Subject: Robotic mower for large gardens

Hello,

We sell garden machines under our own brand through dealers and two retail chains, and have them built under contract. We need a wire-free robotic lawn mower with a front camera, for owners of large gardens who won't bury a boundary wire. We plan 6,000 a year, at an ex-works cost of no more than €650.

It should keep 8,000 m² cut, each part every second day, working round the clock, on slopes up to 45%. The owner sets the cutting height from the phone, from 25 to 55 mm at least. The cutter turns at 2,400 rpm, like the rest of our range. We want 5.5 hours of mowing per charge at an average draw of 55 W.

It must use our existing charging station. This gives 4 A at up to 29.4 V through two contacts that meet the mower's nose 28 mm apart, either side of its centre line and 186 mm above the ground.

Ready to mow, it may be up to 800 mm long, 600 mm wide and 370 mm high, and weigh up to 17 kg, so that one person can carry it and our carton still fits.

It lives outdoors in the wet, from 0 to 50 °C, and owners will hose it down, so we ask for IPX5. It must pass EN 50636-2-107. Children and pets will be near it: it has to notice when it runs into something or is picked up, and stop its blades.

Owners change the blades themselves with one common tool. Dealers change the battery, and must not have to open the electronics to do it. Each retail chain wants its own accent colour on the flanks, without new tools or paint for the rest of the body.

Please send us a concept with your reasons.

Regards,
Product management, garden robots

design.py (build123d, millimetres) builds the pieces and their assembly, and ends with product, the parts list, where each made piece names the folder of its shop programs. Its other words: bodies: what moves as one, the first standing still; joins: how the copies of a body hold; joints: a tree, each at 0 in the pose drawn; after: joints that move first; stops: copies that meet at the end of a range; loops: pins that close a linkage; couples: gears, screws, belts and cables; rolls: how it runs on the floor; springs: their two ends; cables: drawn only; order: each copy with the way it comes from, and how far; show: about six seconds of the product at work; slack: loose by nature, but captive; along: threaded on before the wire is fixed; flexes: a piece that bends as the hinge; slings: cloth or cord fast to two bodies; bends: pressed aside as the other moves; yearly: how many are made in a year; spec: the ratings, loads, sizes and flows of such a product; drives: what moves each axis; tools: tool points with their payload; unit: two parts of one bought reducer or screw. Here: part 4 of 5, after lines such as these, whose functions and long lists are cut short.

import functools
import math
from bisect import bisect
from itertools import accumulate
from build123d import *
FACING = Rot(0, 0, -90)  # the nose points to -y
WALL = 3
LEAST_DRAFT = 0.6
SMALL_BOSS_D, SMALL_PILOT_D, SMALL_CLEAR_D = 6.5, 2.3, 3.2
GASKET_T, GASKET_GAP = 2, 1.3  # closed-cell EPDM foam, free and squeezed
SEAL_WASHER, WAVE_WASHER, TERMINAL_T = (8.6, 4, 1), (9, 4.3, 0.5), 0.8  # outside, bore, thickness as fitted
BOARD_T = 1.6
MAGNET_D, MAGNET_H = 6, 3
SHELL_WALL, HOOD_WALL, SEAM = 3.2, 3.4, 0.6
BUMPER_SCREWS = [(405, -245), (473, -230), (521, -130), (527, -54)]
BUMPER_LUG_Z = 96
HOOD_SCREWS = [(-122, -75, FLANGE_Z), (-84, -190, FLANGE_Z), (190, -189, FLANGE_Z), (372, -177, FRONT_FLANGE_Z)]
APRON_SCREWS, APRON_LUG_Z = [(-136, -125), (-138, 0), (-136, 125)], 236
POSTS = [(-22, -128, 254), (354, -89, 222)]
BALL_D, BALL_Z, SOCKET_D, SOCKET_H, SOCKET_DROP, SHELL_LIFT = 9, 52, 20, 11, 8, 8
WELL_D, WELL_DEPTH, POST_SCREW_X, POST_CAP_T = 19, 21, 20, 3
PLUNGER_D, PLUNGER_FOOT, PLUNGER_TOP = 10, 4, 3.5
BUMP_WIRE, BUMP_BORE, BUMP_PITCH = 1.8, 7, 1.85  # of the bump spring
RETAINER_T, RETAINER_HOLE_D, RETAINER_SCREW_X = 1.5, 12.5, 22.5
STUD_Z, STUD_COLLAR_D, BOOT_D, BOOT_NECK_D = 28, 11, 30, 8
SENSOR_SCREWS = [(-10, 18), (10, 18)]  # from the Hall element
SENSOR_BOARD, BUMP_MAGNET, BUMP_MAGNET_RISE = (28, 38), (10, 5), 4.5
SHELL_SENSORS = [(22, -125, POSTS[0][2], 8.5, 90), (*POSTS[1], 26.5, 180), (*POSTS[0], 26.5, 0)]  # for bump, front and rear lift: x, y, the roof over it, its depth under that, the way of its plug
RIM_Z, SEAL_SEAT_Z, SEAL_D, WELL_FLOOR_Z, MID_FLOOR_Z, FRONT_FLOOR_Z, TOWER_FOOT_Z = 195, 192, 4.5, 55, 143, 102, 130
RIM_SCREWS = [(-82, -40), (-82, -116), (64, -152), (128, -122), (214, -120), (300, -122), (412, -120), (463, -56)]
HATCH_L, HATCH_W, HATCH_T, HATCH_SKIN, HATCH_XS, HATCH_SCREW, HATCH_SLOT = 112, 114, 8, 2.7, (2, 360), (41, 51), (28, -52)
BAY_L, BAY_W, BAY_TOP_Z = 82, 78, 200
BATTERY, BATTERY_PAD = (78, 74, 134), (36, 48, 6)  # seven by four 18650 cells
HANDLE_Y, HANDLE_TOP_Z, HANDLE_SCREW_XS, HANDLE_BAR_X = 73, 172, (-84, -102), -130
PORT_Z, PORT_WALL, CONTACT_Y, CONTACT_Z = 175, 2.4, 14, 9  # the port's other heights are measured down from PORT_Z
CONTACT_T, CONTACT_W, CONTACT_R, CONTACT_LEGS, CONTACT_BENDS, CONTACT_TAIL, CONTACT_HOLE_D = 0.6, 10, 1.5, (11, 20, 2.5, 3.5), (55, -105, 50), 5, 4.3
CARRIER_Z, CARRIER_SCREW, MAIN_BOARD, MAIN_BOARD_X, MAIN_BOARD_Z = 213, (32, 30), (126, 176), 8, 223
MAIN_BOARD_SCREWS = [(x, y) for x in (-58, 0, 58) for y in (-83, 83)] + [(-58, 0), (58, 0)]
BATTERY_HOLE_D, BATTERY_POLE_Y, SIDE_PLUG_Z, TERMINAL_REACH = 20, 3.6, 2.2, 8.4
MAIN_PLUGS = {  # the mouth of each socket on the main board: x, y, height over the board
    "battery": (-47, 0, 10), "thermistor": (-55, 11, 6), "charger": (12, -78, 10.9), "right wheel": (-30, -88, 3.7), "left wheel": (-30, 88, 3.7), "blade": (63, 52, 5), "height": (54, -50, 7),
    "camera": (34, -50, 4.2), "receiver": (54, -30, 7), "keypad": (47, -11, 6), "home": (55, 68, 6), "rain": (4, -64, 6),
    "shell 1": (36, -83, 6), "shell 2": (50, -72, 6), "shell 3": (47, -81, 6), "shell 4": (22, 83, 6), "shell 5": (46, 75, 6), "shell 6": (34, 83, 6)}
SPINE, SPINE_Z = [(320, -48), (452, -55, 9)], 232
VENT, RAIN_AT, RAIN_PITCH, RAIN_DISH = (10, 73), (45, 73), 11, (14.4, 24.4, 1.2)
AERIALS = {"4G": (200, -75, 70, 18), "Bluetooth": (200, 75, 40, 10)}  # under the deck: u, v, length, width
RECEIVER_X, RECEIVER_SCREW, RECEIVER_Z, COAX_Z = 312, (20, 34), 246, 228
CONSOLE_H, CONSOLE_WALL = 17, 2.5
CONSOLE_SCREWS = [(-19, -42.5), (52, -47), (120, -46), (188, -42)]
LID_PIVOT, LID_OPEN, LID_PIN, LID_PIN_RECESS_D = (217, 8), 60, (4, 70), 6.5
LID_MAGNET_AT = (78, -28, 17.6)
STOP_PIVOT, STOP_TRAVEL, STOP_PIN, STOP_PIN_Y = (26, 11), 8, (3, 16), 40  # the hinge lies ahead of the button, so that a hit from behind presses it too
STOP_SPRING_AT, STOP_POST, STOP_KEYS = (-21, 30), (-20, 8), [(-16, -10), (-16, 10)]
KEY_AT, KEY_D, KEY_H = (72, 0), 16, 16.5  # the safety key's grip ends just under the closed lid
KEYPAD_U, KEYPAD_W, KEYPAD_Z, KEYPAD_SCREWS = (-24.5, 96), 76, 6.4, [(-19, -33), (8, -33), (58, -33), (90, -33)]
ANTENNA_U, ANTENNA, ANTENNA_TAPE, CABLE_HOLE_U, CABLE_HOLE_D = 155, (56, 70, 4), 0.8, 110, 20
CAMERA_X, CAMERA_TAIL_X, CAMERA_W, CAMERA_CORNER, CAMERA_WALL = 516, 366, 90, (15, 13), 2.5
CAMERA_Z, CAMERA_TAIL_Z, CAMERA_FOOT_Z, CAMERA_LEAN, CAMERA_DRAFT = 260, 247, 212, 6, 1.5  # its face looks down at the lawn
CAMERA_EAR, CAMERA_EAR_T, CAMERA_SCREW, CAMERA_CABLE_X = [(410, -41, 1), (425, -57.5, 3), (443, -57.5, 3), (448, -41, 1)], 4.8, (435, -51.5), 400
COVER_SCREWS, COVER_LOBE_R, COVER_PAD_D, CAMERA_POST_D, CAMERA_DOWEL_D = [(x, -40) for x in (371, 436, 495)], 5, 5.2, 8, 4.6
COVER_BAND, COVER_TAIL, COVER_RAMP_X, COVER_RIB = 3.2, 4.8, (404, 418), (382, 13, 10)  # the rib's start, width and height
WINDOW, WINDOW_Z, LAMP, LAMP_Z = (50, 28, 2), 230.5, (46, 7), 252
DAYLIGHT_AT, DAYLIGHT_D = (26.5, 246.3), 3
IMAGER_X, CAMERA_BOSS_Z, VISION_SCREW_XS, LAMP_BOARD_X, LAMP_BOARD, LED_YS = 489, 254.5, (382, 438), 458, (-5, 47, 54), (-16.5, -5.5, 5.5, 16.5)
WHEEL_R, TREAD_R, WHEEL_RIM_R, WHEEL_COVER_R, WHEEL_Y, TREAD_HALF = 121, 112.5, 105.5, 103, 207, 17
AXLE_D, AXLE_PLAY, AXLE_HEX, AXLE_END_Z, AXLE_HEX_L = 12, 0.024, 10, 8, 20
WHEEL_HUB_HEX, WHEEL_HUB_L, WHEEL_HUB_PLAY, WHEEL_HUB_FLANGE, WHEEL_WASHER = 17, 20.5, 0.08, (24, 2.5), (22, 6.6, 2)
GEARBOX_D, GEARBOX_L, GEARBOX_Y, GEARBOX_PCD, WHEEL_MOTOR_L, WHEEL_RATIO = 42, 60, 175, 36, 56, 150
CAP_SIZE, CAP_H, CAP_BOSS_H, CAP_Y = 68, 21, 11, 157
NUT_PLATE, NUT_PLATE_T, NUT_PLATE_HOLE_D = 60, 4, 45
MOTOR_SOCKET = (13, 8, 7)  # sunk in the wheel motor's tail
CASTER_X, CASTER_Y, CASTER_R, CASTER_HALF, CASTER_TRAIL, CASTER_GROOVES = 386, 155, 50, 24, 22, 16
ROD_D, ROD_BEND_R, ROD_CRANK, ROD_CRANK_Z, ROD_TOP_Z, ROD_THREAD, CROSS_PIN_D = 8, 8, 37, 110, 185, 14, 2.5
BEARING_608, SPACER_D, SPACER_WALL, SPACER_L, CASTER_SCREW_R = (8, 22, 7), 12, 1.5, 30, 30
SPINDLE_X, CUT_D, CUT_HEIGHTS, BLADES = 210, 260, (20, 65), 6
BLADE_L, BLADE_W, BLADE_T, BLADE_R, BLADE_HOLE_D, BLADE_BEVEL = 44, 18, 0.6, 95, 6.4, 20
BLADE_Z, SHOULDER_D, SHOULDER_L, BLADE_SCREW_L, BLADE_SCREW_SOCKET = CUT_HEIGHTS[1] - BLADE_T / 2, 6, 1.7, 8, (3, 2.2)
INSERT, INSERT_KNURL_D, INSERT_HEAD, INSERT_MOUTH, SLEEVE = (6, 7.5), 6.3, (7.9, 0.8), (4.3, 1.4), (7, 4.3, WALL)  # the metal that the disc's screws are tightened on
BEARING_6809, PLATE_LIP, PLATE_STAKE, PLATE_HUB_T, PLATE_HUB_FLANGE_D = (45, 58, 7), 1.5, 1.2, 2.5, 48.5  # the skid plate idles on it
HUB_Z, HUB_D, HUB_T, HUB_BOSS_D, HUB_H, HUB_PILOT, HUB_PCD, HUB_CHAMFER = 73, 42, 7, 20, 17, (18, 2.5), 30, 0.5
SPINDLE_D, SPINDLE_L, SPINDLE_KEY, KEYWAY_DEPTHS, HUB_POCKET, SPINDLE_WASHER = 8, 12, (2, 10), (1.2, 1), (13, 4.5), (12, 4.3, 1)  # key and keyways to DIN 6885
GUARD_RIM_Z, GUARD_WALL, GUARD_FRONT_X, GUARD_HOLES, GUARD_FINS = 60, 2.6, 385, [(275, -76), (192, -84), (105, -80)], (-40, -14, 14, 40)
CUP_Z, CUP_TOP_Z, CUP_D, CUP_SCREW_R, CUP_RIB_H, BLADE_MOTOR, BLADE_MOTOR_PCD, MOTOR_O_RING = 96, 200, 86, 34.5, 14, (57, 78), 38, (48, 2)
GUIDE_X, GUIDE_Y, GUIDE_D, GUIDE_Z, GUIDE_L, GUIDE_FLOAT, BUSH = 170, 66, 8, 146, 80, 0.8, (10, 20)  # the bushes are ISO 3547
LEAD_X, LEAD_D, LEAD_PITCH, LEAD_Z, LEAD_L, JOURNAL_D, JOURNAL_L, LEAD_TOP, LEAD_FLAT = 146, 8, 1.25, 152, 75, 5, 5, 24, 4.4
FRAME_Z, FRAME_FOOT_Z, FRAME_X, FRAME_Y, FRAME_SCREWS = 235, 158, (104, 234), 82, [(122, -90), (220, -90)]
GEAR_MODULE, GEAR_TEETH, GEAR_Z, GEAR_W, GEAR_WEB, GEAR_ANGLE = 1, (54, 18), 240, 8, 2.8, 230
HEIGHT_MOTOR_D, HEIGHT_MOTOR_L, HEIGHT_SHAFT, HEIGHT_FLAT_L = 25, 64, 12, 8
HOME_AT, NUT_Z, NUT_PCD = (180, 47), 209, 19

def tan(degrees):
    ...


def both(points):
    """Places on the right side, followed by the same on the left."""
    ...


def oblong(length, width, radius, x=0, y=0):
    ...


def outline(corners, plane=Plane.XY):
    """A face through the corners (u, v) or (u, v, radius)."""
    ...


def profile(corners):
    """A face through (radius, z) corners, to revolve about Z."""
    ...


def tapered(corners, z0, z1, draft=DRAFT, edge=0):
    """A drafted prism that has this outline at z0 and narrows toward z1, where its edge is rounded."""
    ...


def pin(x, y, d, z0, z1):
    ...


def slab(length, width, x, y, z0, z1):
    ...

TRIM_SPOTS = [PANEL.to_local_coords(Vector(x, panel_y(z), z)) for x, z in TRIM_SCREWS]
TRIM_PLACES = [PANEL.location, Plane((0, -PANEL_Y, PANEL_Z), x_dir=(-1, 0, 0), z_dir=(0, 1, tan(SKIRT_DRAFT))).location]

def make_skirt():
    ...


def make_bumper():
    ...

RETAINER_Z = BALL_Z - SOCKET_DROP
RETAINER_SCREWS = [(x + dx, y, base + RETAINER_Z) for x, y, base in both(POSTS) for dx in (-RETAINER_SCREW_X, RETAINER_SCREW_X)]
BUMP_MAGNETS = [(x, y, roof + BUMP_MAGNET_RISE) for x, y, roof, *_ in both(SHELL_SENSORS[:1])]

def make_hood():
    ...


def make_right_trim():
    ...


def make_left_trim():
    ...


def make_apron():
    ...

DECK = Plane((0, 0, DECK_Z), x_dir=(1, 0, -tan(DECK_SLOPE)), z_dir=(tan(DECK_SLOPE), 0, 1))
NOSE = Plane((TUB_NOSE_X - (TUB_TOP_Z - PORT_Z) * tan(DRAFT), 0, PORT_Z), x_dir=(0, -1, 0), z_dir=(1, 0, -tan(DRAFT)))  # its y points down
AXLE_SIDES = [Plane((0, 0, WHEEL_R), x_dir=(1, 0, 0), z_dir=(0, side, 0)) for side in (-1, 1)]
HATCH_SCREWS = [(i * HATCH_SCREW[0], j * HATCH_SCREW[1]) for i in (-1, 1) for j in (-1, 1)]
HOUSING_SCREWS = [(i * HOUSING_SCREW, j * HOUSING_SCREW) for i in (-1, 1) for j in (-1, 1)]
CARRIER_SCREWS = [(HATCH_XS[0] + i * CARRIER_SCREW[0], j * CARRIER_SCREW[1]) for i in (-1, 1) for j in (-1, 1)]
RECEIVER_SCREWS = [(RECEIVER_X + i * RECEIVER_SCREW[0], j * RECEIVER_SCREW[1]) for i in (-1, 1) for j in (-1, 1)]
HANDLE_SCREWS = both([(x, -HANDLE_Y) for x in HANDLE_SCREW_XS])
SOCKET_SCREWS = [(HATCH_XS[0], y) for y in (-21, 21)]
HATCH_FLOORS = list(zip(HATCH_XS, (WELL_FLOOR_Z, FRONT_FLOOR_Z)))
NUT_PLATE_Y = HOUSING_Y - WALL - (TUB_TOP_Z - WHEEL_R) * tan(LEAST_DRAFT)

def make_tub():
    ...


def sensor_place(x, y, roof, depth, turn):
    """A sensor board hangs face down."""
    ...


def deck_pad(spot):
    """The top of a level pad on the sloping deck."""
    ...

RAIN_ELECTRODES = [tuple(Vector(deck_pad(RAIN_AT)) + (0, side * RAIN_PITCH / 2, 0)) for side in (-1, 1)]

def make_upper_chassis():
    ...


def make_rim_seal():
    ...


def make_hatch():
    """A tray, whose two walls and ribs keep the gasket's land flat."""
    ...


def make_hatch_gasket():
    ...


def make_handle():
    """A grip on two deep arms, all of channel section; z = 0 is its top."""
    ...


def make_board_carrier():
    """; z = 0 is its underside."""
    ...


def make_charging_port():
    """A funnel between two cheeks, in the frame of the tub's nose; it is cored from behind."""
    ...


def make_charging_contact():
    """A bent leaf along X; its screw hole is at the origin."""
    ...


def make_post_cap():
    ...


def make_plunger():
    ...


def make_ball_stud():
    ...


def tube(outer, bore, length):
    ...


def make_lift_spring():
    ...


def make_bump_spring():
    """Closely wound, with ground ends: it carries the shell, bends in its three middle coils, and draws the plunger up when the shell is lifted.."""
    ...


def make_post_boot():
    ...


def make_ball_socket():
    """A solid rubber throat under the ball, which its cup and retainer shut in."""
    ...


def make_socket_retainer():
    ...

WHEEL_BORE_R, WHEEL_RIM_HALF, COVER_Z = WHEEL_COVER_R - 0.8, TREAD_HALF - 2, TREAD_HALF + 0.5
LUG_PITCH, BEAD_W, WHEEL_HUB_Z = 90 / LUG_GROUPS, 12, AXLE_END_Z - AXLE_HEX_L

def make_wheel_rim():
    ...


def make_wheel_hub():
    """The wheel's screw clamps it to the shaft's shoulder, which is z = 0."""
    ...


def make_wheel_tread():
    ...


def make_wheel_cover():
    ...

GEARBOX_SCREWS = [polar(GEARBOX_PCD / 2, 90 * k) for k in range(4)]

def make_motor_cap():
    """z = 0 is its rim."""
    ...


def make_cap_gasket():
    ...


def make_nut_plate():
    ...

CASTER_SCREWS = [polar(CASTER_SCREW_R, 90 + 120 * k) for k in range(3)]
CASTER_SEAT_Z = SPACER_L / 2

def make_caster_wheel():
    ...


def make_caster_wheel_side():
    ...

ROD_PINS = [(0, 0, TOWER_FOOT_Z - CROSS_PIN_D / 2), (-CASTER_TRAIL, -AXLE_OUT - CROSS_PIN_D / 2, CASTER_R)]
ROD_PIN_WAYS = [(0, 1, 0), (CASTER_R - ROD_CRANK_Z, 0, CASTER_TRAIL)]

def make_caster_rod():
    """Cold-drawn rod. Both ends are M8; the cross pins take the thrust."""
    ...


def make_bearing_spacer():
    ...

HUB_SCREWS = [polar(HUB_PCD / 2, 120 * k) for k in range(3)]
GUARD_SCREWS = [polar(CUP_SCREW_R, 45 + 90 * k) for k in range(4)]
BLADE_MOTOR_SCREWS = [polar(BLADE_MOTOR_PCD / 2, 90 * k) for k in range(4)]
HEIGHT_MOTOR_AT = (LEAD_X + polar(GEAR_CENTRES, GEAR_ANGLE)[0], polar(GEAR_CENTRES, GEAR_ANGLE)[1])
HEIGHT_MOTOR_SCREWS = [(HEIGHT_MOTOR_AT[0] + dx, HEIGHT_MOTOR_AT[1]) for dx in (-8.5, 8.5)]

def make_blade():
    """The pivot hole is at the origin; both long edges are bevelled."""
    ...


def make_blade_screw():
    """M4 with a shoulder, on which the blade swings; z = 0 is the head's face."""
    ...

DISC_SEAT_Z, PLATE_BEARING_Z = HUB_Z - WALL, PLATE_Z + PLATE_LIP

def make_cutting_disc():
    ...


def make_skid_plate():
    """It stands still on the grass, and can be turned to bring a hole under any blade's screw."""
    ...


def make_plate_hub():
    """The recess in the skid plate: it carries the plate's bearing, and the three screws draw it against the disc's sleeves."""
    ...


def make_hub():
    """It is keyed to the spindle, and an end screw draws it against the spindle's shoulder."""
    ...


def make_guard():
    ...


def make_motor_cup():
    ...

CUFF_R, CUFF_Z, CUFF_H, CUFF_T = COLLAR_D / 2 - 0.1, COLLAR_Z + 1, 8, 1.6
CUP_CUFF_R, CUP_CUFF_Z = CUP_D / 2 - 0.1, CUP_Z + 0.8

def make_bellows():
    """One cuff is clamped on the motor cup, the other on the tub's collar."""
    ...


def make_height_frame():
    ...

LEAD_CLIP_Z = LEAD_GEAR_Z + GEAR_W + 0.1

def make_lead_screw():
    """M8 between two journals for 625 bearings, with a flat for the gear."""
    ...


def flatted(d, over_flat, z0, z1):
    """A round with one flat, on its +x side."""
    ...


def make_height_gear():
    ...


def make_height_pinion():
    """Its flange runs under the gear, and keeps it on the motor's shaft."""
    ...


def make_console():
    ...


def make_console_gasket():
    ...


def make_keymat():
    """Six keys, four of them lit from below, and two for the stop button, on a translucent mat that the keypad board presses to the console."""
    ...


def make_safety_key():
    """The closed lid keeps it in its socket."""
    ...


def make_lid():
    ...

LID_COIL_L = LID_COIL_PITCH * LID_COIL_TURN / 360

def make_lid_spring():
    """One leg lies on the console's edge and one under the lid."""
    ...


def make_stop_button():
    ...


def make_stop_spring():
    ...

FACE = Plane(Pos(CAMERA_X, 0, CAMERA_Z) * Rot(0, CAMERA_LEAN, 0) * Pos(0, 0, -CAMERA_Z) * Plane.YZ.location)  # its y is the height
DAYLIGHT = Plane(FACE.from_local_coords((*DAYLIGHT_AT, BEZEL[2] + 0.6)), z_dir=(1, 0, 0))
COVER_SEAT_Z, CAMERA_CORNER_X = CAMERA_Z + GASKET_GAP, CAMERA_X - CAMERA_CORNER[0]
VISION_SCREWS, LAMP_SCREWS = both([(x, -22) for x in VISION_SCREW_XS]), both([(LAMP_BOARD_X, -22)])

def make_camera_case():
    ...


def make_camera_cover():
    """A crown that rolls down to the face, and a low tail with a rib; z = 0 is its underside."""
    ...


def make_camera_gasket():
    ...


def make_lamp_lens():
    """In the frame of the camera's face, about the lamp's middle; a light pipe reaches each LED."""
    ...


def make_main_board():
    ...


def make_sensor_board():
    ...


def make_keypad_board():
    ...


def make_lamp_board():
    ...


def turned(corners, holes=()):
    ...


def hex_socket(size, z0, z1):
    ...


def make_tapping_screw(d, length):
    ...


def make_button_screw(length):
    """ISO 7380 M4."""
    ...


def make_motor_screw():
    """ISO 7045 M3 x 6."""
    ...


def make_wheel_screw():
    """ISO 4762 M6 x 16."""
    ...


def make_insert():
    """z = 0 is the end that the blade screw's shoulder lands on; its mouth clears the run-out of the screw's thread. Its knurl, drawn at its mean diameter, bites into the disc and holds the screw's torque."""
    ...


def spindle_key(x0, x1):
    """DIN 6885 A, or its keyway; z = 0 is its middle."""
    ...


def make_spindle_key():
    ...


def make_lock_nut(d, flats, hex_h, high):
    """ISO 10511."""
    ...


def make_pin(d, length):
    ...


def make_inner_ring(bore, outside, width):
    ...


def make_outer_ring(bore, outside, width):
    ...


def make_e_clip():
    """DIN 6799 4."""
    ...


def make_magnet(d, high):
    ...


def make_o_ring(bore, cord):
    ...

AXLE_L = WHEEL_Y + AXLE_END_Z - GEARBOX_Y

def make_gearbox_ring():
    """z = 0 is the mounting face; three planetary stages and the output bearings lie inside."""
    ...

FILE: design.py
def make_gearbox_output():
    shaft = (AXLE_D - AXLE_PLAY) / 2  # 12 f7
    with BuildPart() as output:
        revolve(profile([(0, AXLE_L - AXLE_HEX_L), (shaft, AXLE_L - AXLE_HEX_L), (shaft, -14.2), (17, -14.2), (17, 3.2 - GEARBOX_L), (5.3, 3.2 - GEARBOX_L), (5.3, 14 - GEARBOX_L), (0, 14 - GEARBOX_L)]), Axis.Z)
        add(hex_socket(AXLE_HEX, AXLE_L - AXLE_HEX_L, AXLE_L))
        add(pin(0, 0, 6, AXLE_L - 15, AXLE_L), mode=Mode.SUBTRACT)
    return output.part


def make_gearbox_sun():
    return turned([(2.5, 3.5 - GEARBOX_L), (5, 3.5 - GEARBOX_L), (5, 13.5 - GEARBOX_L), (2.5, 13.5 - GEARBOX_L)])

def motor_case(d, length, shaft, bore, spigot=(0, 0), holes=()):
    """z = 0 is the mounting face; the case lies below it."""
    nose = [(shaft / 2 + 0.05, spigot[1]), (spigot[0] / 2, spigot[1]), (spigot[0] / 2, 0)] if spigot[0] else [(shaft / 2 + 0.05, 0)]
    return turned([*nose, (d / 2, 0), (d / 2, 1.5 - length), (d / 2 - 1.5, -length), (0, -length), (0, 2 - length), (shaft / 2 + 0.05, 2 - length), (shaft / 2 + 0.05, 10 - length), (bore / 2, 10 - length),
                   (bore / 2, -12), (shaft / 2 + 0.05, -12)], holes)


def motor_rotor(length, shaft, bore, reach):
    return turned([(0, 2.3 - length), (shaft / 2, 2.3 - length), (shaft / 2, 10.2 - length), (bore / 2 - 0.4, 10.2 - length), (bore / 2 - 0.4, -12.2), (shaft / 2, -12.2), (shaft / 2, reach), (0, reach)])


def make_wheel_motor_stator():
    wide, long, deep = MOTOR_SOCKET
    return motor_case(GEARBOX_D, WHEEL_MOTOR_L, 5, 22, holes=[slab(wide, 2 * deep, 0, GEARBOX_D / 2, 4 - WHEEL_MOTOR_L, 4 + long - WHEEL_MOTOR_L)])


def make_wheel_motor_rotor():
    return motor_rotor(WHEEL_MOTOR_L, 5, 22, 13.5)


BLADE_MOTOR_TAPS = [(x, y, 0, -11) for x, y in BLADE_MOTOR_SCREWS]
SPINDLE_END = CUP_Z + WALL - HUB_Z - HUB_H + SPINDLE_L
SPINDLE_TAP = (0, 0, SPINDLE_END, SPINDLE_END - 13)


def make_blade_motor_stator():
    return motor_case(*BLADE_MOTOR, 10, 32, (25, 2), [pin(x, y, 4, z1, z0) for x, y, z0, z1 in BLADE_MOTOR_TAPS])


def make_blade_motor_rotor():
    shoulder = SPINDLE_END - SPINDLE_L
    with BuildPart() as rotor:
        add(motor_rotor(BLADE_MOTOR[1], 10, 32, shoulder))
        add(pin(0, 0, SPINDLE_D - 0.02, shoulder, SPINDLE_END))
        add([pin(0, 0, 4, *SPINDLE_TAP[2:]), Pos(0, 0, shoulder + SPINDLE_L / 2) * spindle_key(-SPINDLE_D, KEYWAY_DEPTHS[0] - SPINDLE_D / 2)], mode=Mode.SUBTRACT)
    return rotor.part


HEIGHT_MOTOR_TAPS = [(x, 0, 0, -5) for x in (-8.5, 8.5)]


def make_height_motor_case():
    return motor_case(HEIGHT_MOTOR_D, HEIGHT_MOTOR_L, 4, 13, (7, 2.5), [pin(x, y, 3, z1, z0) for x, y, z0, z1 in HEIGHT_MOTOR_TAPS])


def make_height_motor_output():
    start = HEIGHT_SHAFT - HEIGHT_FLAT_L
    with BuildPart() as output:
        add(motor_rotor(HEIGHT_MOTOR_L, 4, 13, start))
        add(flatted(4, 3.5, start, HEIGHT_SHAFT))
    return output.part


def make_lead_nut():
    """z = 0 is the flange's face."""
    return turned([(LEAD_D / 2, -9), (5.1, -9), (5.1, 0), (13, 0), (13, 3.5), (5.1, 3.5), (5.1, 6), (LEAD_D / 2, 6)], [pin(0, y, 3.5, 0, 3.5) for y in (-NUT_PCD / 2, NUT_PCD / 2)])


def make_cuff_clamp(radius):
    with BuildPart() as clamp:
        add(tube(2 * radius + 0.6, 2 * radius - 0.6, 5))
        extrude(outline(oblong(3, 8, 0, radius + 1.55)), 5)
    return clamp.part


def block(corners, z0, z1, extras=(), holes=()):
    with BuildPart() as part:
        extrude(outline(corners, Plane.XY.offset(z0)), z1 - z0)
        if extras:
            add(list(extras))
        if holes:
            add(list(holes), mode=Mode.SUBTRACT)
    return part.part


BATTERY_Z = WELL_FLOOR_Z + HATCH_T - GASKET_GAP


def make_battery():
    return block(oblong(*BATTERY[:2], 6), 0, BATTERY[2], holes=[tapered(oblong(16, 28, 0), BATTERY[2], BATTERY[2] - 9, 8.5)])


def make_battery_pad():
    return block(oblong(*BATTERY_PAD[:2], 5), 0, BATTERY_PAD[2], holes=[slab(20, 32, 0, 0, 0, 10)])


def make_battery_socket():
    """z = 0 is the face of its flange."""
    return block(oblong(16, 50, 4), 0, 3, [slab(13, 25, 0, 0, BATTERY_Z + BATTERY[2] - BAY_TOP_Z - 17.5, 5)], [*(pin(0, y, SMALL_CLEAR_D, 0, 3) for _, y in SOCKET_SCREWS), *(pin(0, y, 3.6, -30, 5) for y in (-BATTERY_POLE_Y, BATTERY_POLE_Y))])


COAX_SOCKETS = {"satellites": (-20, 20), "4G": (-20, -20), "Bluetooth": (-8, 33)}


def make_receiver():
    """A board with two screened modules, hung face down."""
    return block(oblong(50, 78, 3), -BOARD_T, 0, [slab(24, 20, 0, -13, -5, -BOARD_T), slab(30, 28, 0, 14, -4.5, -BOARD_T), slab(6, 16, -21, 0, -7.5, -BOARD_T), *(pin(x, y, 5, -7.5, -BOARD_T) for x, y in COAX_SOCKETS.values())],
                 [pin(x - RECEIVER_X, y, SMALL_CLEAR_D, -BOARD_T, 0) for x, y in RECEIVER_SCREWS])


def make_antenna():
    return block(oblong(*ANTENNA), 0, 2, [slab(45, 45, 0, 0, 2, 7), slab(36, 36, 0, 0, 7, 11)])


def make_aerial(kind):
    """z = 0 is its sticky face."""
    return block(oblong(*AERIALS[kind][2:], 2), -0.8, 0)


def make_vision_computer():
    middle = sum(VISION_SCREW_XS) / 2
    return block(oblong(68, 54, 3, middle), 0, BOARD_T, [slab(20, 22, middle + 11, 0, CAMERA_TAIL_Z + CAMERA_WALL - CAMERA_BOSS_Z, 0), slab(14, 12, middle - 8, 10, BOARD_T, 3), slab(5, 26, VISION_SCREW_XS[1] + 1, 3, -4, 0),
                                                         slab(5, 11, CAMERA_CABLE_X - 10.5, 0, -4.2, 0)],
                 [pin(x, y, SMALL_CLEAR_D, 0, BOARD_T) for x, y in VISION_SCREWS])


IMAGER = Pos(IMAGER_X, 0, CAMERA_FOOT_Z + CAMERA_WALL + 7) * Rot(0, CAMERA_LEAN, 0)  # the foot of the camera module's board, which leans with the face


def make_camera_module():
    """z = 0 is its foot, x = 0 the foot of its board."""
    axis = Plane((0, 0, (IMAGER.inverse() * FACE.location * Pos(0, WINDOW_Z)).position.Z), z_dir=(1, 0, 0))
    leaning = [Rot(0, CAMERA_LEAN, 0) * part for part in (slab(3, 32, 1.5, 0, -4, 23), axis * pin(0, 0, 18, 3, 9), axis * pin(0, 0, 14, 9, 19))]
    return block(oblong(12, 50, 2, -5), 0, 1.6, leaning, [pin(-6, y, SMALL_CLEAR_D, 0, 1.6) for y in (-21, 21)])


def make_camera_window():
    return block(oblong(*WINDOW[:2], 3), 0, WINDOW[2])


def make_light_pipe():
    return turned([(0, -7), (DAYLIGHT_D / 2, -7), (DAYLIGHT_D / 2, 0), (2.5, 0), (2.5, 0.4), (1.8, 0.8), (0, 0.8)])


def make_cable_bush():
    gap = CAMERA_TAIL_Z - SPINE_Z
    return turned([(2.5, -WALL), (6.35, -WALL), (6.35, -0.7), (9, -0.7), (9, gap + 0.7), (6.35, gap + 0.7), (6.35, gap + CAMERA_WALL), (2.5, gap + CAMERA_WALL)])


def make_vent():
    return turned([(0, 4), (7, 4), (8.5, 2.5), (8.5, 0), (5.95, 0), (5.95, -WALL), (6.4, -WALL), (6.4, -3.5), (5.5, -5.5), (4, -5.5), (4, 2), (0, 2)])


def make_ring_terminal():
    return block(oblong(8, 11.4, 3.9, 0, -1.7), 0, TERMINAL_T, [slab(3.6, TERMINAL_T, 0, 1.4 - TERMINAL_REACH, 0, 5), pin(0, -TERMINAL_REACH, 3.6, 3, 11)], [pin(0, 0, 4.3, 0, TERMINAL_T)])


# ---------------------------------------------------------------- where each copy stands

UP, DOWN = Location(), Rot(180, 0, 0)
ON_DECK, ON_NOSE, ON_FACE = FACING * DECK.location, FACING * NOSE.location, FACING * FACE.location
AXLES = [FACING * side.location for side in AXLE_SIDES]
WHEEL_MOTORS = [axle * Pos(0, 0, GEARBOX_Y - GEARBOX_L) * Rot(0, 0, turn) for axle, turn in zip(AXLES, (0, 180))]
SPINDLE = FACING * Pos(SPINDLE_X, 0)
POST_BASES = [FACING * Pos(post) for post in both(POSTS)]
STEMS = [FACING * Pos(CASTER_X, y) for y in (-CASTER_Y, CASTER_Y)]
CASTER_HUBS = [stem * Pos(-CASTER_TRAIL, 0, CASTER_R) * Rot(90, 0, 0) for stem in STEMS]
BLADE_PIVOTS = [SPINDLE * Rot(0, 0, 360 / BLADES * k) * Pos(BLADE_R, 0, BLADE_Z) for k in range(BLADES)]
HATCHES = [FACING * Pos(x, 0, floor) for x, floor in HATCH_FLOORS]
CONTACTS = [ON_NOSE * Pos(y, CONTACT_Z) for y in (-CONTACT_Y, CONTACT_Y)]
ELECTRODES = [FACING * Pos(spot) * Rot(0, 0, 90) for spot in RAIN_ELECTRODES]
TERMINALS = [*(place * Pos(0, 0, -WALL - SEAL_WASHER[2]) for place in CONTACTS), *(place * Pos(0, 0, -WALL) for place in ELECTRODES)]
SENSOR_PLACES = [*(FACING * sensor_place(*sensor) for sensor in both(SHELL_SENSORS)), FACING * Pos(*HOME_AT, FRAME_Z + 7) * Rot(0, 0, 90)]
MAIN_PLACE = FACING * Pos(MAIN_BOARD_X, 0, MAIN_BOARD_Z)
LAMP_PLACE = FACING * Pos(LAMP_BOARD_X, 0, CAMERA_BOSS_Z + BOARD_T) * DOWN
HEIGHT_MOTOR = FACING * Pos(*HEIGHT_MOTOR_AT, FRAME_Z - WALL)
STEM_BEARINGS = [stem * Pos(0, 0, TOWER_FOOT_Z + rise) for stem in STEMS for rise in (0, BEARING_608[2] + SPACER_L)]
HUB_BEARINGS = [hub * side * Pos(0, 0, CASTER_SEAT_Z) for hub in CASTER_HUBS for side in (UP, DOWN)]
LEAD_BEARINGS = [FACING * Pos(LEAD_X, 0, z) for z in (LEAD_Z - JOURNAL_L, LEAD_Z + LEAD_L)]
PINION_TURN = GEAR_ANGLE + 180 + 180 / GEAR_TEETH[1] + GEAR_ANGLE * GEAR_TEETH[0] / GEAR_TEETH[1]
BEARING_6801, BEARING_625 = (AXLE_D, 21, 5), (JOURNAL_D, 16, JOURNAL_L)
LID_SPRING_PLACE = ON_DECK * Pos(LID_PIVOT[0], LID_COIL_L / 2, LID_PIVOT[1]) * Rot(90, 0, 0)
NUT_PLATE_PLACES = [axle * Pos(0, 0, NUT_PLATE_Y) * Rot(side * LEAST_DRAFT, 0, 0) * Pos(0, 0, -NUT_PLATE_T) for axle, side in zip(AXLES, (1, -1))]


def seats(frame, spots, z=0, head=UP):
    """Places for fasteners at spots (x, y) or (x, y, z) of a frame."""
    return [frame * Pos(s[0], s[1], z + sum(s[2:])) * head for s in spots]


HOUSING_SCREWS_AT = {
    "Rim screw": seats(FACING, both(RIM_SCREWS), RIM_Z + WALL),
    "Handle screw": seats(FACING, HANDLE_SCREWS, HANDLE_TOP_Z - WALL, DOWN),
    "Carrier screw": seats(FACING, CARRIER_SCREWS, CARRIER_Z + 2.5),
    "Frame screw": seats(FACING, both(FRAME_SCREWS), FRAME_FOOT_Z + WALL),
    "Guard screw": seats(SPINDLE, GUARD_SCREWS, CUP_Z - GUARD_WALL, DOWN),
    "Console screw": seats(ON_DECK, both(CONSOLE_SCREWS), -WALL, DOWN),
    "Camera screw": seats(FACING, both([CAMERA_SCREW]), CAMERA_TAIL_Z + CAMERA_EAR_T),
    "Caster screw": [p for hub in CASTER_HUBS for p in seats(hub, CASTER_SCREWS, -WALL, DOWN)],
    "Hood screw": seats(FACING, both(HOOD_SCREWS), -SHELL_WALL, DOWN),
    "Retainer screw": seats(FACING, RETAINER_SCREWS, -RETAINER_T, DOWN),
    "Bumper screw": seats(FACING, both(BUMPER_SCREWS), BUMPER_LUG_Z - WALL, DOWN),
    "Apron screw": seats(FACING, APRON_SCREWS, APRON_LUG_Z - WALL, DOWN),
    "Trim screw": [FACING * place * Pos(side * p.X, p.Y, -SHELL_WALL) * DOWN for place, side in zip(TRIM_PLACES, (1, -1)) for p in TRIM_SPOTS],
}
HATCH_SCREWS_AT = [p for hatch in HATCHES for p in seats(hatch, HATCH_SCREWS, 1.2, DOWN)]
BOARD_SCREWS_AT = {
    "Main board screw": seats(MAIN_PLACE, MAIN_BOARD_SCREWS, BOARD_T),
    "Post screw": [p for base in POST_BASES for p in seats(base, [(-POST_SCREW_X, 0), (POST_SCREW_X, 0)], POST_CAP_T)],
    "Receiver screw": seats(FACING, RECEIVER_SCREWS, RECEIVER_Z - BOARD_T, DOWN),
    "Cover screw": seats(FACING, both(COVER_SCREWS), COVER_SEAT_Z + COVER_BAND),
    "Socket screw": seats(FACING, SOCKET_SCREWS, BAY_TOP_Z + 12),
    "Lead nut screw": seats(FACING, both([(LEAD_X, -NUT_PCD / 2)]), NUT_Z + 3.5),
}
SHORT_SCREWS_AT = {
    "Sensor screw": [p for place in SENSOR_PLACES for p in seats(place, SENSOR_SCREWS, BOARD_T)],
    "Keypad screw": seats(ON_DECK, both(KEYPAD_SCREWS), KEYPAD_Z, DOWN),
}
CAMERA_SCREWS_AT = {
    "Camera board screw": seats(FACING, VISION_SCREWS + LAMP_SCREWS, CAMERA_BOSS_Z + BOARD_T),
    "Camera module screw": seats(FACING, both([(IMAGER_X - 6, -21)]), CAMERA_FOOT_Z + CAMERA_WALL + 8.6),
}
M4_SCREWS_AT = {
    "Gearbox screw": [p for axle in AXLES for p in seats(axle, GEARBOX_SCREWS, CAP_Y + CAP_H + SEAL_WASHER[2])],
    "Blade motor screw": seats(SPINDLE, BLADE_MOTOR_SCREWS, CUP_Z, DOWN),
    "Hub screw, thread lock": seats(SPINDLE, HUB_SCREWS, DISC_SEAT_Z - PLATE_HUB_T, DOWN),
    "Spindle screw, thread lock": seats(SPINDLE, [(0, 0)], HUB_Z + HUB_POCKET[1] - SPINDLE_WASHER[2], DOWN),
}
CAP_SCREWS_AT = [p for axle in AXLES for p in seats(axle, HOUSING_SCREWS, CAP_Y + CAP_H + SEAL_WASHER[2])]
MAGNETS = [*(base * Pos(0, 0, -WELL_DEPTH) for base in POST_BASES), FACING * Pos(*HOME_AT, FRAME_Z - 5 - MAGNET_H), ON_DECK * Pos(*KEY_AT, CONSOLE_H), ON_DECK * Pos(LID_MAGNET_AT)]


def copies(part, places, offset=UP):
    return [place * offset * part for place in places]


if __name__ == "__main__":
    housing_screw, board_screw, short_screw, camera_screw = (make_tapping_screw(*size) for size in ((3.9, 13), (2.9, 9.5), (2.9, 8), (2.9, 6.5)))
    m4_screw, seal_washer = make_button_screw(12), tube(*SEAL_WASHER)
    assembly = Compound(children=[
        FACING * make_tub(),  # Tub-1
        FACING * make_upper_chassis(),  # Upper chassis-1
        FACING * make_rim_seal(),  # Rim seal-1
        FACING * make_skirt(),  # Skirt-1
        FACING * make_hood(),  # Hood-1
        FACING * make_bumper(),  # Bumper-1
        FACING * make_apron(),  # Apron-1
        FACING * TRIM_PLACES[0] * make_right_trim(),  # Right trim-1
        FACING * TRIM_PLACES[1] * make_left_trim(),  # Left trim-1
        *copies(make_ball_socket(), POST_BASES, Pos(0, 0, BALL_Z)),  # Ball socket
        *copies(make_socket_retainer(), POST_BASES, Pos(0, 0, RETAINER_Z - RETAINER_T)),  # Socket retainer
        *copies(make_magnet(*BUMP_MAGNET), seats(FACING, BUMP_MAGNETS)),  # Bump magnet
        *copies(make_post_cap(), POST_BASES),  # Post cap
        *copies(make_o_ring(WELL_D, 1.5), POST_BASES, Pos(0, 0, 0.575)),  # Post O-ring
        *copies(make_plunger(), POST_BASES),  # Plunger
        *copies(make_lift_spring(), POST_BASES, Pos(0, 0, PLUNGER_FOOT - WELL_DEPTH)),  # Lift spring
        *copies(make_bump_spring(), POST_BASES, Pos(0, 0, PLUNGER_TOP)),  # Bump spring
        *copies(make_ball_stud(), POST_BASES, Pos(0, 0, STUD_Z)),  # Ball stud
        *copies(make_post_boot(), POST_BASES),  # Post boot
        *copies(make_magnet(MAGNET_D, MAGNET_H), MAGNETS),  # Magnet
        *copies(make_sensor_board(), SENSOR_PLACES),  # Sensor board
        *copies(make_hatch(), HATCHES),  # Hatch
        *copies(make_hatch_gasket(), HATCHES, Pos(0, 0, HATCH_T - GASKET_GAP / 2 - GASKET_T / 2)),  # Hatch gasket
        HATCHES[0] * Pos(0, 0, BATTERY_Z - WELL_FLOOR_Z) * make_battery(),  # Battery-1
        FACING * Pos(HATCH_XS[0], 0, (BATTERY_Z + BATTERY[2] + BAY_TOP_Z - BATTERY_PAD[2]) / 2) * make_battery_pad(),  # Battery pad-1
        FACING * Pos(HATCH_XS[0], 0, BAY_TOP_Z + 9) * make_battery_socket(),  # Battery socket-1
        FACING * Pos(0, 0, HANDLE_TOP_Z) * make_handle(),  # Handle-1
        FACING * Pos(MAIN_BOARD_X, 0, CARRIER_Z) * make_board_carrier(),  # Board carrier-1
        MAIN_PLACE * make_main_board(),  # Main board-1
        FACING * Pos(RECEIVER_X, 0, RECEIVER_Z) * make_receiver(),  # Receiver-1
        ON_DECK * Pos(ANTENNA_U, 0) * block(oblong(*ANTENNA), 0, ANTENNA_TAPE),  # Antenna tape-1
        ON_DECK * Pos(ANTENNA_U, 0, ANTENNA_TAPE) * make_antenna(),  # Antenna-1
        ON_DECK * Pos(*AERIALS["4G"][:2], -WALL) * make_aerial("4G"),  # 4G aerial-1
        ON_DECK * Pos(*AERIALS["Bluetooth"][:2], -WALL) * make_aerial("Bluetooth"),  # Bluetooth aerial-1
        FACING * Pos(deck_pad(VENT)) * make_vent(),  # Vent-1
        ON_NOSE * make_charging_port(),  # Charging port-1
        *copies(make_charging_contact(), CONTACTS, Pos(0, 0, WALL) * Rot(0, 0, -90)),  # Charging contact
        *copies(make_button_screw(16), CONTACTS, Pos(0, 0, WALL + CONTACT_T)),  # Contact screw
        *copies(m4_screw, ELECTRODES, Pos(0, 0, SEAL_WASHER[2])),  # Rain electrode
        *copies(seal_washer, TERMINALS[:2] + ELECTRODES),  # Terminal seal
        *copies(make_ring_terminal(), TERMINALS, Rot(0, 180, 0)),  # Ring terminal
        *copies(tube(*WAVE_WASHER), TERMINALS, Pos(0, 0, -TERMINAL_T) * DOWN),  # Wave washer
        *copies(make_lock_nut(4, 7, 3.2, 5), TERMINALS, Pos(0, 0, -TERMINAL_T - WAVE_WASHER[2]) * DOWN),  # Terminal nut
        *copies(make_motor_cap(), AXLES, Pos(0, 0, CAP_Y)),  # Motor cap
        *copies(make_cap_gasket(), AXLES, Pos(0, 0, CAP_Y - GASKET_GAP / 2 - GASKET_T / 2)),  # Cap gasket
        *copies(make_nut_plate(), NUT_PLATE_PLACES),  # Nut plate
        *copies(make_button_screw(35), CAP_SCREWS_AT),  # Cap screw
        *copies(seal_washer, CAP_SCREWS_AT, DOWN),  # Cap screw seal
        *copies(seal_washer, M4_SCREWS_AT["Gearbox screw"], DOWN),  # Gearbox screw seal
        *copies(make_gearbox_ring(), AXLES, Pos(0, 0, GEARBOX_Y)),  # Gearbox ring
        *copies(make_gearbox_output(), AXLES, Pos(0, 0, GEARBOX_Y)),  # Gearbox output
        *copies(make_gearbox_sun(), AXLES, Pos(0, 0, GEARBOX_Y)),  # Gearbox sun
        *copies(make_wheel_motor_stator(), WHEEL_MOTORS),  # Wheel motor stator
        *copies(make_wheel_motor_rotor(), WHEEL_MOTORS),  # Wheel motor rotor
        *copies(make_outer_ring(*BEARING_6801), AXLES, Pos(0, 0, CAP_Y + CAP_H + 1)),  # Axle bearing 2RS outer
        *copies(make_inner_ring(*BEARING_6801), AXLES, Pos(0, 0, CAP_Y + CAP_H + 1)),  # Axle bearing 2RS inner
        *copies(turned([((AXLE_D - AXLE_PLAY) / 2, 1), (7.5, 1), (8, 0), (10.65, 0), (10.65, 4), ((AXLE_D - AXLE_PLAY) / 2, 4)]), AXLES, Pos(0, 0, CAP_Y + CAP_H + 6.5)),  # Axle seal
        *copies(make_wheel_rim(), AXLES, Pos(0, 0, WHEEL_Y)),  # Wheel rim
        *copies(make_wheel_tread(), AXLES, Pos(0, 0, WHEEL_Y)),  # Wheel tread
        *copies(make_wheel_cover(), AXLES, Pos(0, 0, WHEEL_Y + COVER_Z)),  # Wheel cover
        *copies(make_wheel_hub(), AXLES, Pos(0, 0, WHEEL_Y + WHEEL_HUB_Z)),  # Wheel hub
        *copies(tube(*WHEEL_WASHER), AXLES, Pos(0, 0, WHEEL_Y + WHEEL_HUB_Z + WHEEL_HUB_L)),  # Wheel washer
        *copies(make_wheel_screw(), AXLES, Pos(0, 0, WHEEL_Y + WHEEL_HUB_Z + WHEEL_HUB_L + WHEEL_WASHER[2])),  # Wheel screw, thread lock
        *copies(make_caster_rod(), STEMS),  # Caster rod

        *copies(make_pin(CROSS_PIN_D, 12), [stem * Plane(spot, z_dir=way).location for stem in STEMS for spot, way in zip(ROD_PINS, ROD_PIN_WAYS)], Pos(0, 0, -6)),  # Cross pin
        *copies(make_caster_wheel(), CASTER_HUBS),  # Caster wheel
        *copies(make_caster_wheel_side(), CASTER_HUBS, Rot(0, 180, 0)),  # Caster wheel side
        *copies(make_outer_ring(*BEARING_608), STEM_BEARINGS),  # Stem bearing 2RS outer
        *copies(make_inner_ring(*BEARING_608), STEM_BEARINGS),  # Stem bearing 2RS inner
        *copies(make_outer_ring(*BEARING_608), HUB_BEARINGS),  # Caster bearing 2RS outer
        *copies(make_inner_ring(*BEARING_608), HUB_BEARINGS),  # Caster bearing 2RS inner
        *copies(make_bearing_spacer(), [p for stem, hub in zip(STEMS, CASTER_HUBS) for p in (stem * Pos(0, 0, TOWER_FOOT_Z + BEARING_608[2]), hub * Pos(0, 0, -CASTER_SEAT_Z))]),  # Bearing spacer
        *copies(make_lock_nut(ROD_D, 13, 6.8, 9.2), [p * Pos(0, 0, BEARING_608[2]) for pair in zip(STEM_BEARINGS[1::2], HUB_BEARINGS[1::2]) for p in pair]),  # Caster nut
        SPINDLE * make_motor_cup(),  # Motor cup-1
        SPINDLE * make_guard(),  # Guard-1
        SPINDLE * make_bellows(),  # Bellows-1
        SPINDLE * Pos(0, 0, CUFF_Z + 2) * make_cuff_clamp(CUFF_R + CUFF_T),  # Cuff clamp-1
        SPINDLE * Pos(0, 0, CUP_CUFF_Z + 1) * make_cuff_clamp(CUP_CUFF_R + CUFF_T),  # Cup clamp-1
        SPINDLE * Pos(0, 0, CUP_Z + WALL - 0.75) * make_o_ring(*MOTOR_O_RING),  # Motor O-ring-1
        SPINDLE * Pos(0, 0, CUP_Z + WALL) * DOWN * make_blade_motor_stator(),  # Blade motor stator-1
        SPINDLE * Pos(0, 0, CUP_Z + WALL) * Rot(0, 180, 0) * make_blade_motor_rotor(),  # Blade motor rotor-1
        SPINDLE * Pos(0, 0, HUB_Z) * make_hub(),  # Hub-1
        SPINDLE * Pos(SPINDLE_D / 2 - KEYWAY_DEPTHS[0], 0, HUB_Z + HUB_H - SPINDLE_L / 2) * make_spindle_key(),  # Spindle key-1
        SPINDLE * Pos(0, 0, HUB_Z + HUB_POCKET[1]) * DOWN * tube(*SPINDLE_WASHER),  # Spindle washer-1
        SPINDLE * make_cutting_disc(),  # Cutting disc-1
        *copies(tube(*SLEEVE), seats(SPINDLE, HUB_SCREWS, DISC_SEAT_Z)),  # Disc sleeve
        SPINDLE * make_plate_hub(),  # Plate hub-1
        SPINDLE * Pos(0, 0, PLATE_BEARING_Z) * make_outer_ring(*BEARING_6809),  # Plate bearing 2RS outer-1
        SPINDLE * Pos(0, 0, PLATE_BEARING_Z) * make_inner_ring(*BEARING_6809),  # Plate bearing 2RS inner-1
        SPINDLE * make_skid_plate(),  # Skid plate-1
        *copies(make_blade(), BLADE_PIVOTS),  # Blade
        *copies(make_blade_screw(), BLADE_PIVOTS),  # Blade screw
        *copies(make_insert(), BLADE_PIVOTS, Pos(0, 0, SHOULDER_L)),  # Insert
        FACING * make_height_frame(),  # Height frame-1
        *copies(make_pin(GUIDE_D - 0.01, GUIDE_L), seats(FACING, both([(GUIDE_X, -GUIDE_Y)]), GUIDE_Z)),  # Guide rod
        *copies(tube(BUSH[0] + 0.06, GUIDE_D + 0.055, BUSH[1]), seats(FACING, both([(GUIDE_X, -GUIDE_Y)]), CUP_TOP_Z)),  # Guide bush
        FACING * Pos(LEAD_X, 0, LEAD_Z) * make_lead_screw(),  # Lead screw-1
        FACING * Pos(LEAD_X, 0, NUT_Z) * make_lead_nut(),  # Lead nut-1
        *copies(make_outer_ring(*BEARING_625), LEAD_BEARINGS),  # Lead bearing 2RS outer
        *copies(make_inner_ring(*BEARING_625), LEAD_BEARINGS),  # Lead bearing 2RS inner
        FACING * Pos(LEAD_X, 0, GEAR_Z) * make_height_gear(),  # Height gear-1
        FACING * Pos(LEAD_X, 0, LEAD_Z + LEAD_CLIP_Z) * make_e_clip(),  # Gear clip-1
        HEIGHT_MOTOR * make_height_motor_case(),  # Height motor case-1
        HEIGHT_MOTOR * Rot(0, 0, PINION_TURN) * make_height_motor_output(),  # Height motor output-1
        FACING * Pos(*HEIGHT_MOTOR_AT, GEAR_Z) * Rot(0, 0, PINION_TURN) * make_height_pinion(),  # Height pinion-1
        *copies(make_motor_screw(), seats(FACING, HEIGHT_MOTOR_SCREWS, FRAME_Z)),  # Height motor screw
        ON_DECK * make_console(),  # Console-1
        ON_DECK * Pos(0, 0, GASKET_GAP / 2 - GASKET_T / 2) * make_console_gasket(),  # Console gasket-1
        ON_DECK * make_keymat(),  # Keymat-1
        ON_DECK * Pos(0, 0, KEYPAD_Z) * make_keypad_board(),  # Keypad board-1
        ON_DECK * Pos(*KEY_AT, CONSOLE_H) * make_safety_key(),  # Safety key-1
        ON_DECK * make_lid(),  # Lid-1
        ON_DECK * Pos(LID_PIVOT[0], LID_PIN[1] / 2, LID_PIVOT[1]) * Rot(90, 0, 0) * make_pin(*LID_PIN),  # Lid pin-1
        LID_SPRING_PLACE * make_lid_spring(),  # Lid spring-1
        ON_DECK * make_stop_button(),  # Stop button-1
        *copies(make_pin(*STOP_PIN), [ON_DECK * Pos(STOP_PIVOT[0], side * STOP_PIN_Y, STOP_PIVOT[1]) * Rot(-90 * side, 0, 0) for side in (-1, 1)]),  # Stop pin
        *copies(make_stop_spring(), seats(ON_DECK, both([STOP_SPRING_AT]), CONSOLE_H)),  # Stop spring
        FACING * make_camera_case(),  # Camera case-1
        FACING * Pos(0, 0, COVER_SEAT_Z) * make_camera_cover(),  # Camera cover-1
        FACING * Pos(0, 0, CAMERA_Z + GASKET_GAP / 2 - GASKET_T / 2) * make_camera_gasket(),  # Camera gasket-1
        ON_FACE * Pos(0, WINDOW_Z, -0.8) * make_camera_window(),  # Camera window-1
        ON_FACE * Pos(0, LAMP_Z) * make_lamp_lens(),  # Lamp lens-1
        FACING * DAYLIGHT.location * make_light_pipe(),  # Light pipe-1
        LAMP_PLACE * make_lamp_board(),  # Lamp board-1
        FACING * Pos(IMAGER.position) * make_camera_module(),  # Camera module-1
        FACING * Pos(0, 0, CAMERA_BOSS_Z) * make_vision_computer(),  # Vision computer-1
        FACING * Pos(CAMERA_CABLE_X, 0, SPINE_Z) * make_cable_bush(),  # Cable bush-1
        *copies(housing_screw, HOUSING_SCREWS_AT["Rim screw"]),  # Rim screw
        *copies(make_tapping_screw(3.9, 16), HATCH_SCREWS_AT),  # Hatch screw
        *copies(housing_screw, HOUSING_SCREWS_AT["Handle screw"]),  # Handle screw
        *copies(housing_screw, HOUSING_SCREWS_AT["Carrier screw"]),  # Carrier screw
        *copies(housing_screw, HOUSING_SCREWS_AT["Frame screw"]),  # Frame screw
        *copies(housing_screw, HOUSING_SCREWS_AT["Guard screw"]),  # Guard screw
        *copies(housing_screw, HOUSING_SCREWS_AT["Console screw"]),  # Console screw
        *copies(housing_screw, HOUSING_SCREWS_AT["Camera screw"]),  # Camera screw
        *copies(housing_screw, HOUSING_SCREWS_AT["Caster screw"]),  # Caster screw
        *copies(housing_screw, HOUSING_SCREWS_AT["Hood screw"]),  # Hood screw
        *copies(housing_screw, HOUSING_SCREWS_AT["Retainer screw"]),  # Retainer screw
        *copies(housing_screw, HOUSING_SCREWS_AT["Bumper screw"]),  # Bumper screw
        *copies(housing_screw, HOUSING_SCREWS_AT["Apron screw"]),  # Apron screw
        *copies(housing_screw, HOUSING_SCREWS_AT["Trim screw"]),  # Trim screw
        *copies(board_screw, BOARD_SCREWS_AT["Main board screw"]),  # Main board screw
        *copies(short_screw, SHORT_SCREWS_AT["Sensor screw"]),  # Sensor screw
        *copies(board_screw, BOARD_SCREWS_AT["Post screw"]),  # Post screw
        *copies(board_screw, BOARD_SCREWS_AT["Receiver screw"]),  # Receiver screw
        *copies(board_screw, BOARD_SCREWS_AT["Cover screw"]),  # Cover screw
        *copies(board_screw, BOARD_SCREWS_AT["Socket screw"]),  # Socket screw
        *copies(board_screw, BOARD_SCREWS_AT["Lead nut screw"]),  # Lead nut screw
        *copies(short_screw, SHORT_SCREWS_AT["Keypad screw"]),  # Keypad screw
        *copies(camera_screw, CAMERA_SCREWS_AT["Camera board screw"]),  # Camera board screw
        *copies(camera_screw, CAMERA_SCREWS_AT["Camera module screw"]),  # Camera module screw
        *copies(m4_screw, M4_SCREWS_AT["Gearbox screw"]),  # Gearbox screw
        *copies(m4_screw, M4_SCREWS_AT["Blade motor screw"]),  # Blade motor screw
        *copies(m4_screw, M4_SCREWS_AT["Hub screw, thread lock"]),  # Hub screw, thread lock
        *copies(m4_screw, M4_SCREWS_AT["Spindle screw, thread lock"]),  # Spindle screw, thread lock
    ])


def spot(x, y, z, frame=FACING):
    return [round(v, 3) for v in (frame * Pos(x, y, z)).position]


def way(x, y, z, frame=FACING):
    return [round(a - b, 5) for a, b in zip((frame * Pos(x, y, z)).position, frame.position)]


def each(name, count, first=1):
    return [f"{name}-{k}" for k in range(first, first + count)]


def made(name, material, finish, **more):
    return {name: {"folder": name.lower().replace(" ", "_"), "material": material, "finish": finish, **more}}


def bought(name, what, finish, material=None, grams=None, **more):
    return {name: {"bought": what, "finish": finish, **({"material": material} if material else {}), **({"grams": grams} if grams else {}), **more}}


def thread(male, d, pitch, start, end):
    return {"male": male, "d": d, "pitch": pitch, "from": list(start), "to": list(end)}


def taps(d, pitch, holes):
    return [thread(False, d, pitch, (x, y, z0), (x, y, z1)) for x, y, z0, z1 in holes]


def inside(frame, point):
    """A point of a placed piece, in the mower's own frame."""
    return tuple((FACING.inverse() * frame * Pos(point)).position)


def plug(name, lead_in):
    """The last two corners of a cable that ends in a socket of the main board."""
    x, y, high = MAIN_PLUGS[name]
    out = Vector(int(2 * x / MAIN_BOARD[0]), int(2 * y / MAIN_BOARD[1]))
    mouth = Vector(MAIN_BOARD_X + x, y, MAIN_BOARD_Z + BOARD_T + high)
    return [tuple(mouth + (out if out.length else Vector(0, 0, 1)) * lead_in), tuple(mouth)]


def coax(name):
    """The last two corners of an antenna's lead."""
    x, y = COAX_SOCKETS[name]
    return [(RECEIVER_X + x, y, COAX_Z), (RECEIVER_X + x, y, RECEIVER_Z - 7.5)]


def cable(d, corners, finish="black rubber", start=(), cores=1):
    """It is laid on the chassis through the corners, and bends at each with a radius of over three diameters."""
    points = [Vector(*corner) for corner in corners]
    ways = [(b - a).normalized() for a, b in zip(points, points[1:])]
    bends = [(p + side * (3.3 * d * tan(a.get_angle(b) / 2)) * run, run) for p, a, b in zip(points[1:], ways, ways[1:]) for side, run in ((-1, a), (1, b))]
    return {"d": d, "cores": cores, "finish": finish, "through": [*start, *(["chassis", spot(*p), way(*run)] for p, run in [(points[0], ways[0]), *bends, (points[-1], ways[-1])])]}


def put(names, source=None, travel=30, **more):
    return {"put": [names] if isinstance(names, str) else names, **({"from": source, "travel": travel} if source else {}), **more}


def group(name, steps, source, travel):
    return [{"group": name, "steps": steps}, put("@" + name, source, travel)]


def bearing(name, k):
    return [f"{name} 2RS outer-{k}", f"{name} 2RS inner-{k}"]


def screws(name):
    return each(name, len({**HOUSING_SCREWS_AT, **BOARD_SCREWS_AT, **SHORT_SCREWS_AT, **CAMERA_SCREWS_AT, **M4_SCREWS_AT}[name]))


ABOVE, BELOW, AHEAD, RIGHT, LEFT = [0, 0, 1], [0, 0, -1], way(1, 0, 0), way(0, -1, 0), way(0, 1, 0)
DECK_UP, DECK_DOWN, NOSE_OUT, NOSE_IN = way(0, 0, 1, ON_DECK), way(0, 0, -1, ON_DECK), way(0, 0, 1, ON_NOSE), way(0, 0, -1, ON_NOSE)
SIDES = [("right", 1, RIGHT), ("left", 2, LEFT)]
GEARMOTOR = "brushless motor 42 mm, 24 V 40 W 5800 rpm, with Hall encoder, sunk 8-pole socket and planetary gearbox 150:1, 15 N m"
SPINDLE_MOTOR = "brushless motor 57 mm, 24 V 120 W 2400 rpm, two sealed ball bearings, Hall encoder, winding thermistor, keyed shaft with a tapped end"
HEIGHT_GEARMOTOR = "geared DC motor 25 mm, 24 V 4 W 300 rpm 0.1 N m, with Hall encoder and suppression capacitors"
GEARMOTOR_PARTS = ("Gearbox ring", "Gearbox output", "Gearbox sun", "Wheel motor stator", "Wheel motor rotor")
GREY, DARK, BLACK, STEEL, RUBBER, FOAM = "#55565b plastic", "#37393f plastic", "#17161c plastic", "stainless steel", "black rubber", "dark grey foam"


def caster_steps(side, k):
    wheel = [put(f"Caster wheel-{k}"), put(bearing("Caster bearing", 2 * k - 1), RIGHT, 12), put(f"Bearing spacer-{2 * k}", LEFT, 45), put(f"Caster wheel side-{k}", LEFT, 30),
             put(bearing("Caster bearing", 2 * k), LEFT, 12), put(each("Caster screw", 3, 3 * k - 2), LEFT, 40)]
    rod = [put(f"Caster rod-{k}"), *(put(f"Cross pin-{2 * k - 1 + i}", way(*Vector(w).normalized()), 14) for i, w in enumerate(ROD_PIN_WAYS)), *group(f"{side} caster wheel", wheel, LEFT, 65), put(f"Caster nut-{2 * k}", LEFT, 15)]
    return [put(bearing("Stem bearing", 2 * k - 1), BELOW, 12), put(f"Bearing spacer-{2 * k - 1}", ABOVE, 65), put(bearing("Stem bearing", 2 * k), ABOVE, 35), *group(f"{side} caster", rod, BELOW, 65),
            put(f"Caster nut-{2 * k - 1}", ABOVE, 25)]


def drive_steps(side, k, out):
    inward, sealed = [-v for v in out], lambda name, travel: [put(each(part, 4, 4 * k - 3), out, travel) for part in (f"{name} seal", name)]
    cap = [put(f"Motor cap-{k}"), put(bearing("Axle bearing", k), out, 15), put(f"Axle seal-{k}", out, 10)]
    unit = [put([f"{part}-{k}" for part in GEARMOTOR_PARTS]), *group(f"{side} cap", cap, out, 65), *sealed("Gearbox screw", 30), put(f"Cap gasket-{k}", inward, 110)]
    return [put(f"Nut plate-{k}", ABOVE, 110), *group(f"{side} drive", unit, out, 115), *sealed("Cap screw", 45)]


def wheel_steps(side, k, out):
    return [*group(f"{side} wheel", [put(f"Wheel rim-{k}"), put(f"Wheel tread-{k}", in_place="poured"), put(f"Wheel hub-{k}", [-v for v in out], 30)], out, 30), put(f"Wheel washer-{k}", out, 20), put(f"Wheel screw, thread lock-{k}", out, 35), put(f"Wheel cover-{k}", out, 20)]


def post_steps(k):
    post = [put(f"Plunger-{k}"), put(f"Magnet-{k}", BELOW, 6), put(f"Lift spring-{k}", ABOVE, 40), put(f"Post cap-{k}", ABOVE, 30), put(f"Post O-ring-{k}", BELOW, 28),
            *(put(f"{part}-{k}", ABOVE, travel, lead=BUMP_PITCH, at=spot(0, 0, 0, POST_BASES[k - 1])) for part, travel in (("Bump spring", 26), ("Ball stud", 11)))]
    return [*group(f"post {k}", post, ABOVE, 30), put(each("Post screw", 2, 2 * k - 1), ABOVE, 15), put(f"Post boot-{k}", ABOVE, 60)]


def terminal_steps(first, source):
    return [put(each(part, 2, first), source, 18) for part in ("Ring terminal", "Wave washer", "Terminal nut")]


CUP_STEPS = [put("Motor cup-1"), put(each("Guide bush", 2), ABOVE, 30), put("Magnet-5", ABOVE, 6), put("Lead nut-1", ABOVE, 15), put(screws("Lead nut screw"), ABOVE, 15), put("Motor O-ring-1", ABOVE, 125),
             put(["Blade motor stator-1", "Blade motor rotor-1"], ABOVE, 140), put(screws("Blade motor screw"), BELOW, 35), put("Spindle key-1", AHEAD, 5), put("Lead screw-1", BELOW, 105),
             put(bearing("Lead bearing", 1), BELOW, 8)]
FRAME_STEPS = [put("Height frame-1"), put(bearing("Lead bearing", 2), BELOW, 80), put(["Height motor case-1", "Height motor output-1"], BELOW, 100), put(each("Height motor screw", 2), ABOVE, 15),
               put("Height pinion-1", ABOVE, 12), put("Sensor board-7", ABOVE, 10), put(each("Sensor screw", 2, 13), ABOVE, 15)]
DISC_STEPS = [put("Cutting disc-1"), put(each("Insert", BLADES) + each("Disc sleeve", 3), ABOVE, 10), put(each("Blade", BLADES), BELOW, 10), put(each("Blade screw", BLADES), BELOW, 20)]
PLATE_STEPS = [put("Skid plate-1"), put(bearing("Plate bearing", 1), ABOVE, 12), put("Plate hub-1", BELOW, 18)]
CONSOLE_STEPS = [put("Console-1"), put("Keymat-1", DECK_DOWN, 22), put("Keypad board-1", DECK_DOWN, 15), put(screws("Keypad screw"), DECK_DOWN, 18),
                 *group("key", [put("Safety key-1"), put("Magnet-6", DECK_DOWN, 6)], DECK_UP, 12), put(each("Stop spring", 2), DECK_UP, 10), put("Stop button-1", DECK_UP, 40), put("Stop pin-1", RIGHT, 20), put("Stop pin-2", LEFT, 20),
                 put("Lid spring-1", DECK_UP, 25), {"group": "lid", "steps": [put("Lid-1"), put("Magnet-7", DECK_DOWN, 6)]},
                 put("@lid", path=[way(2.5, 0, 0, ON_DECK), way(2.5, 0, 40, ON_DECK)]), put("Lid pin-1", RIGHT, 90)]
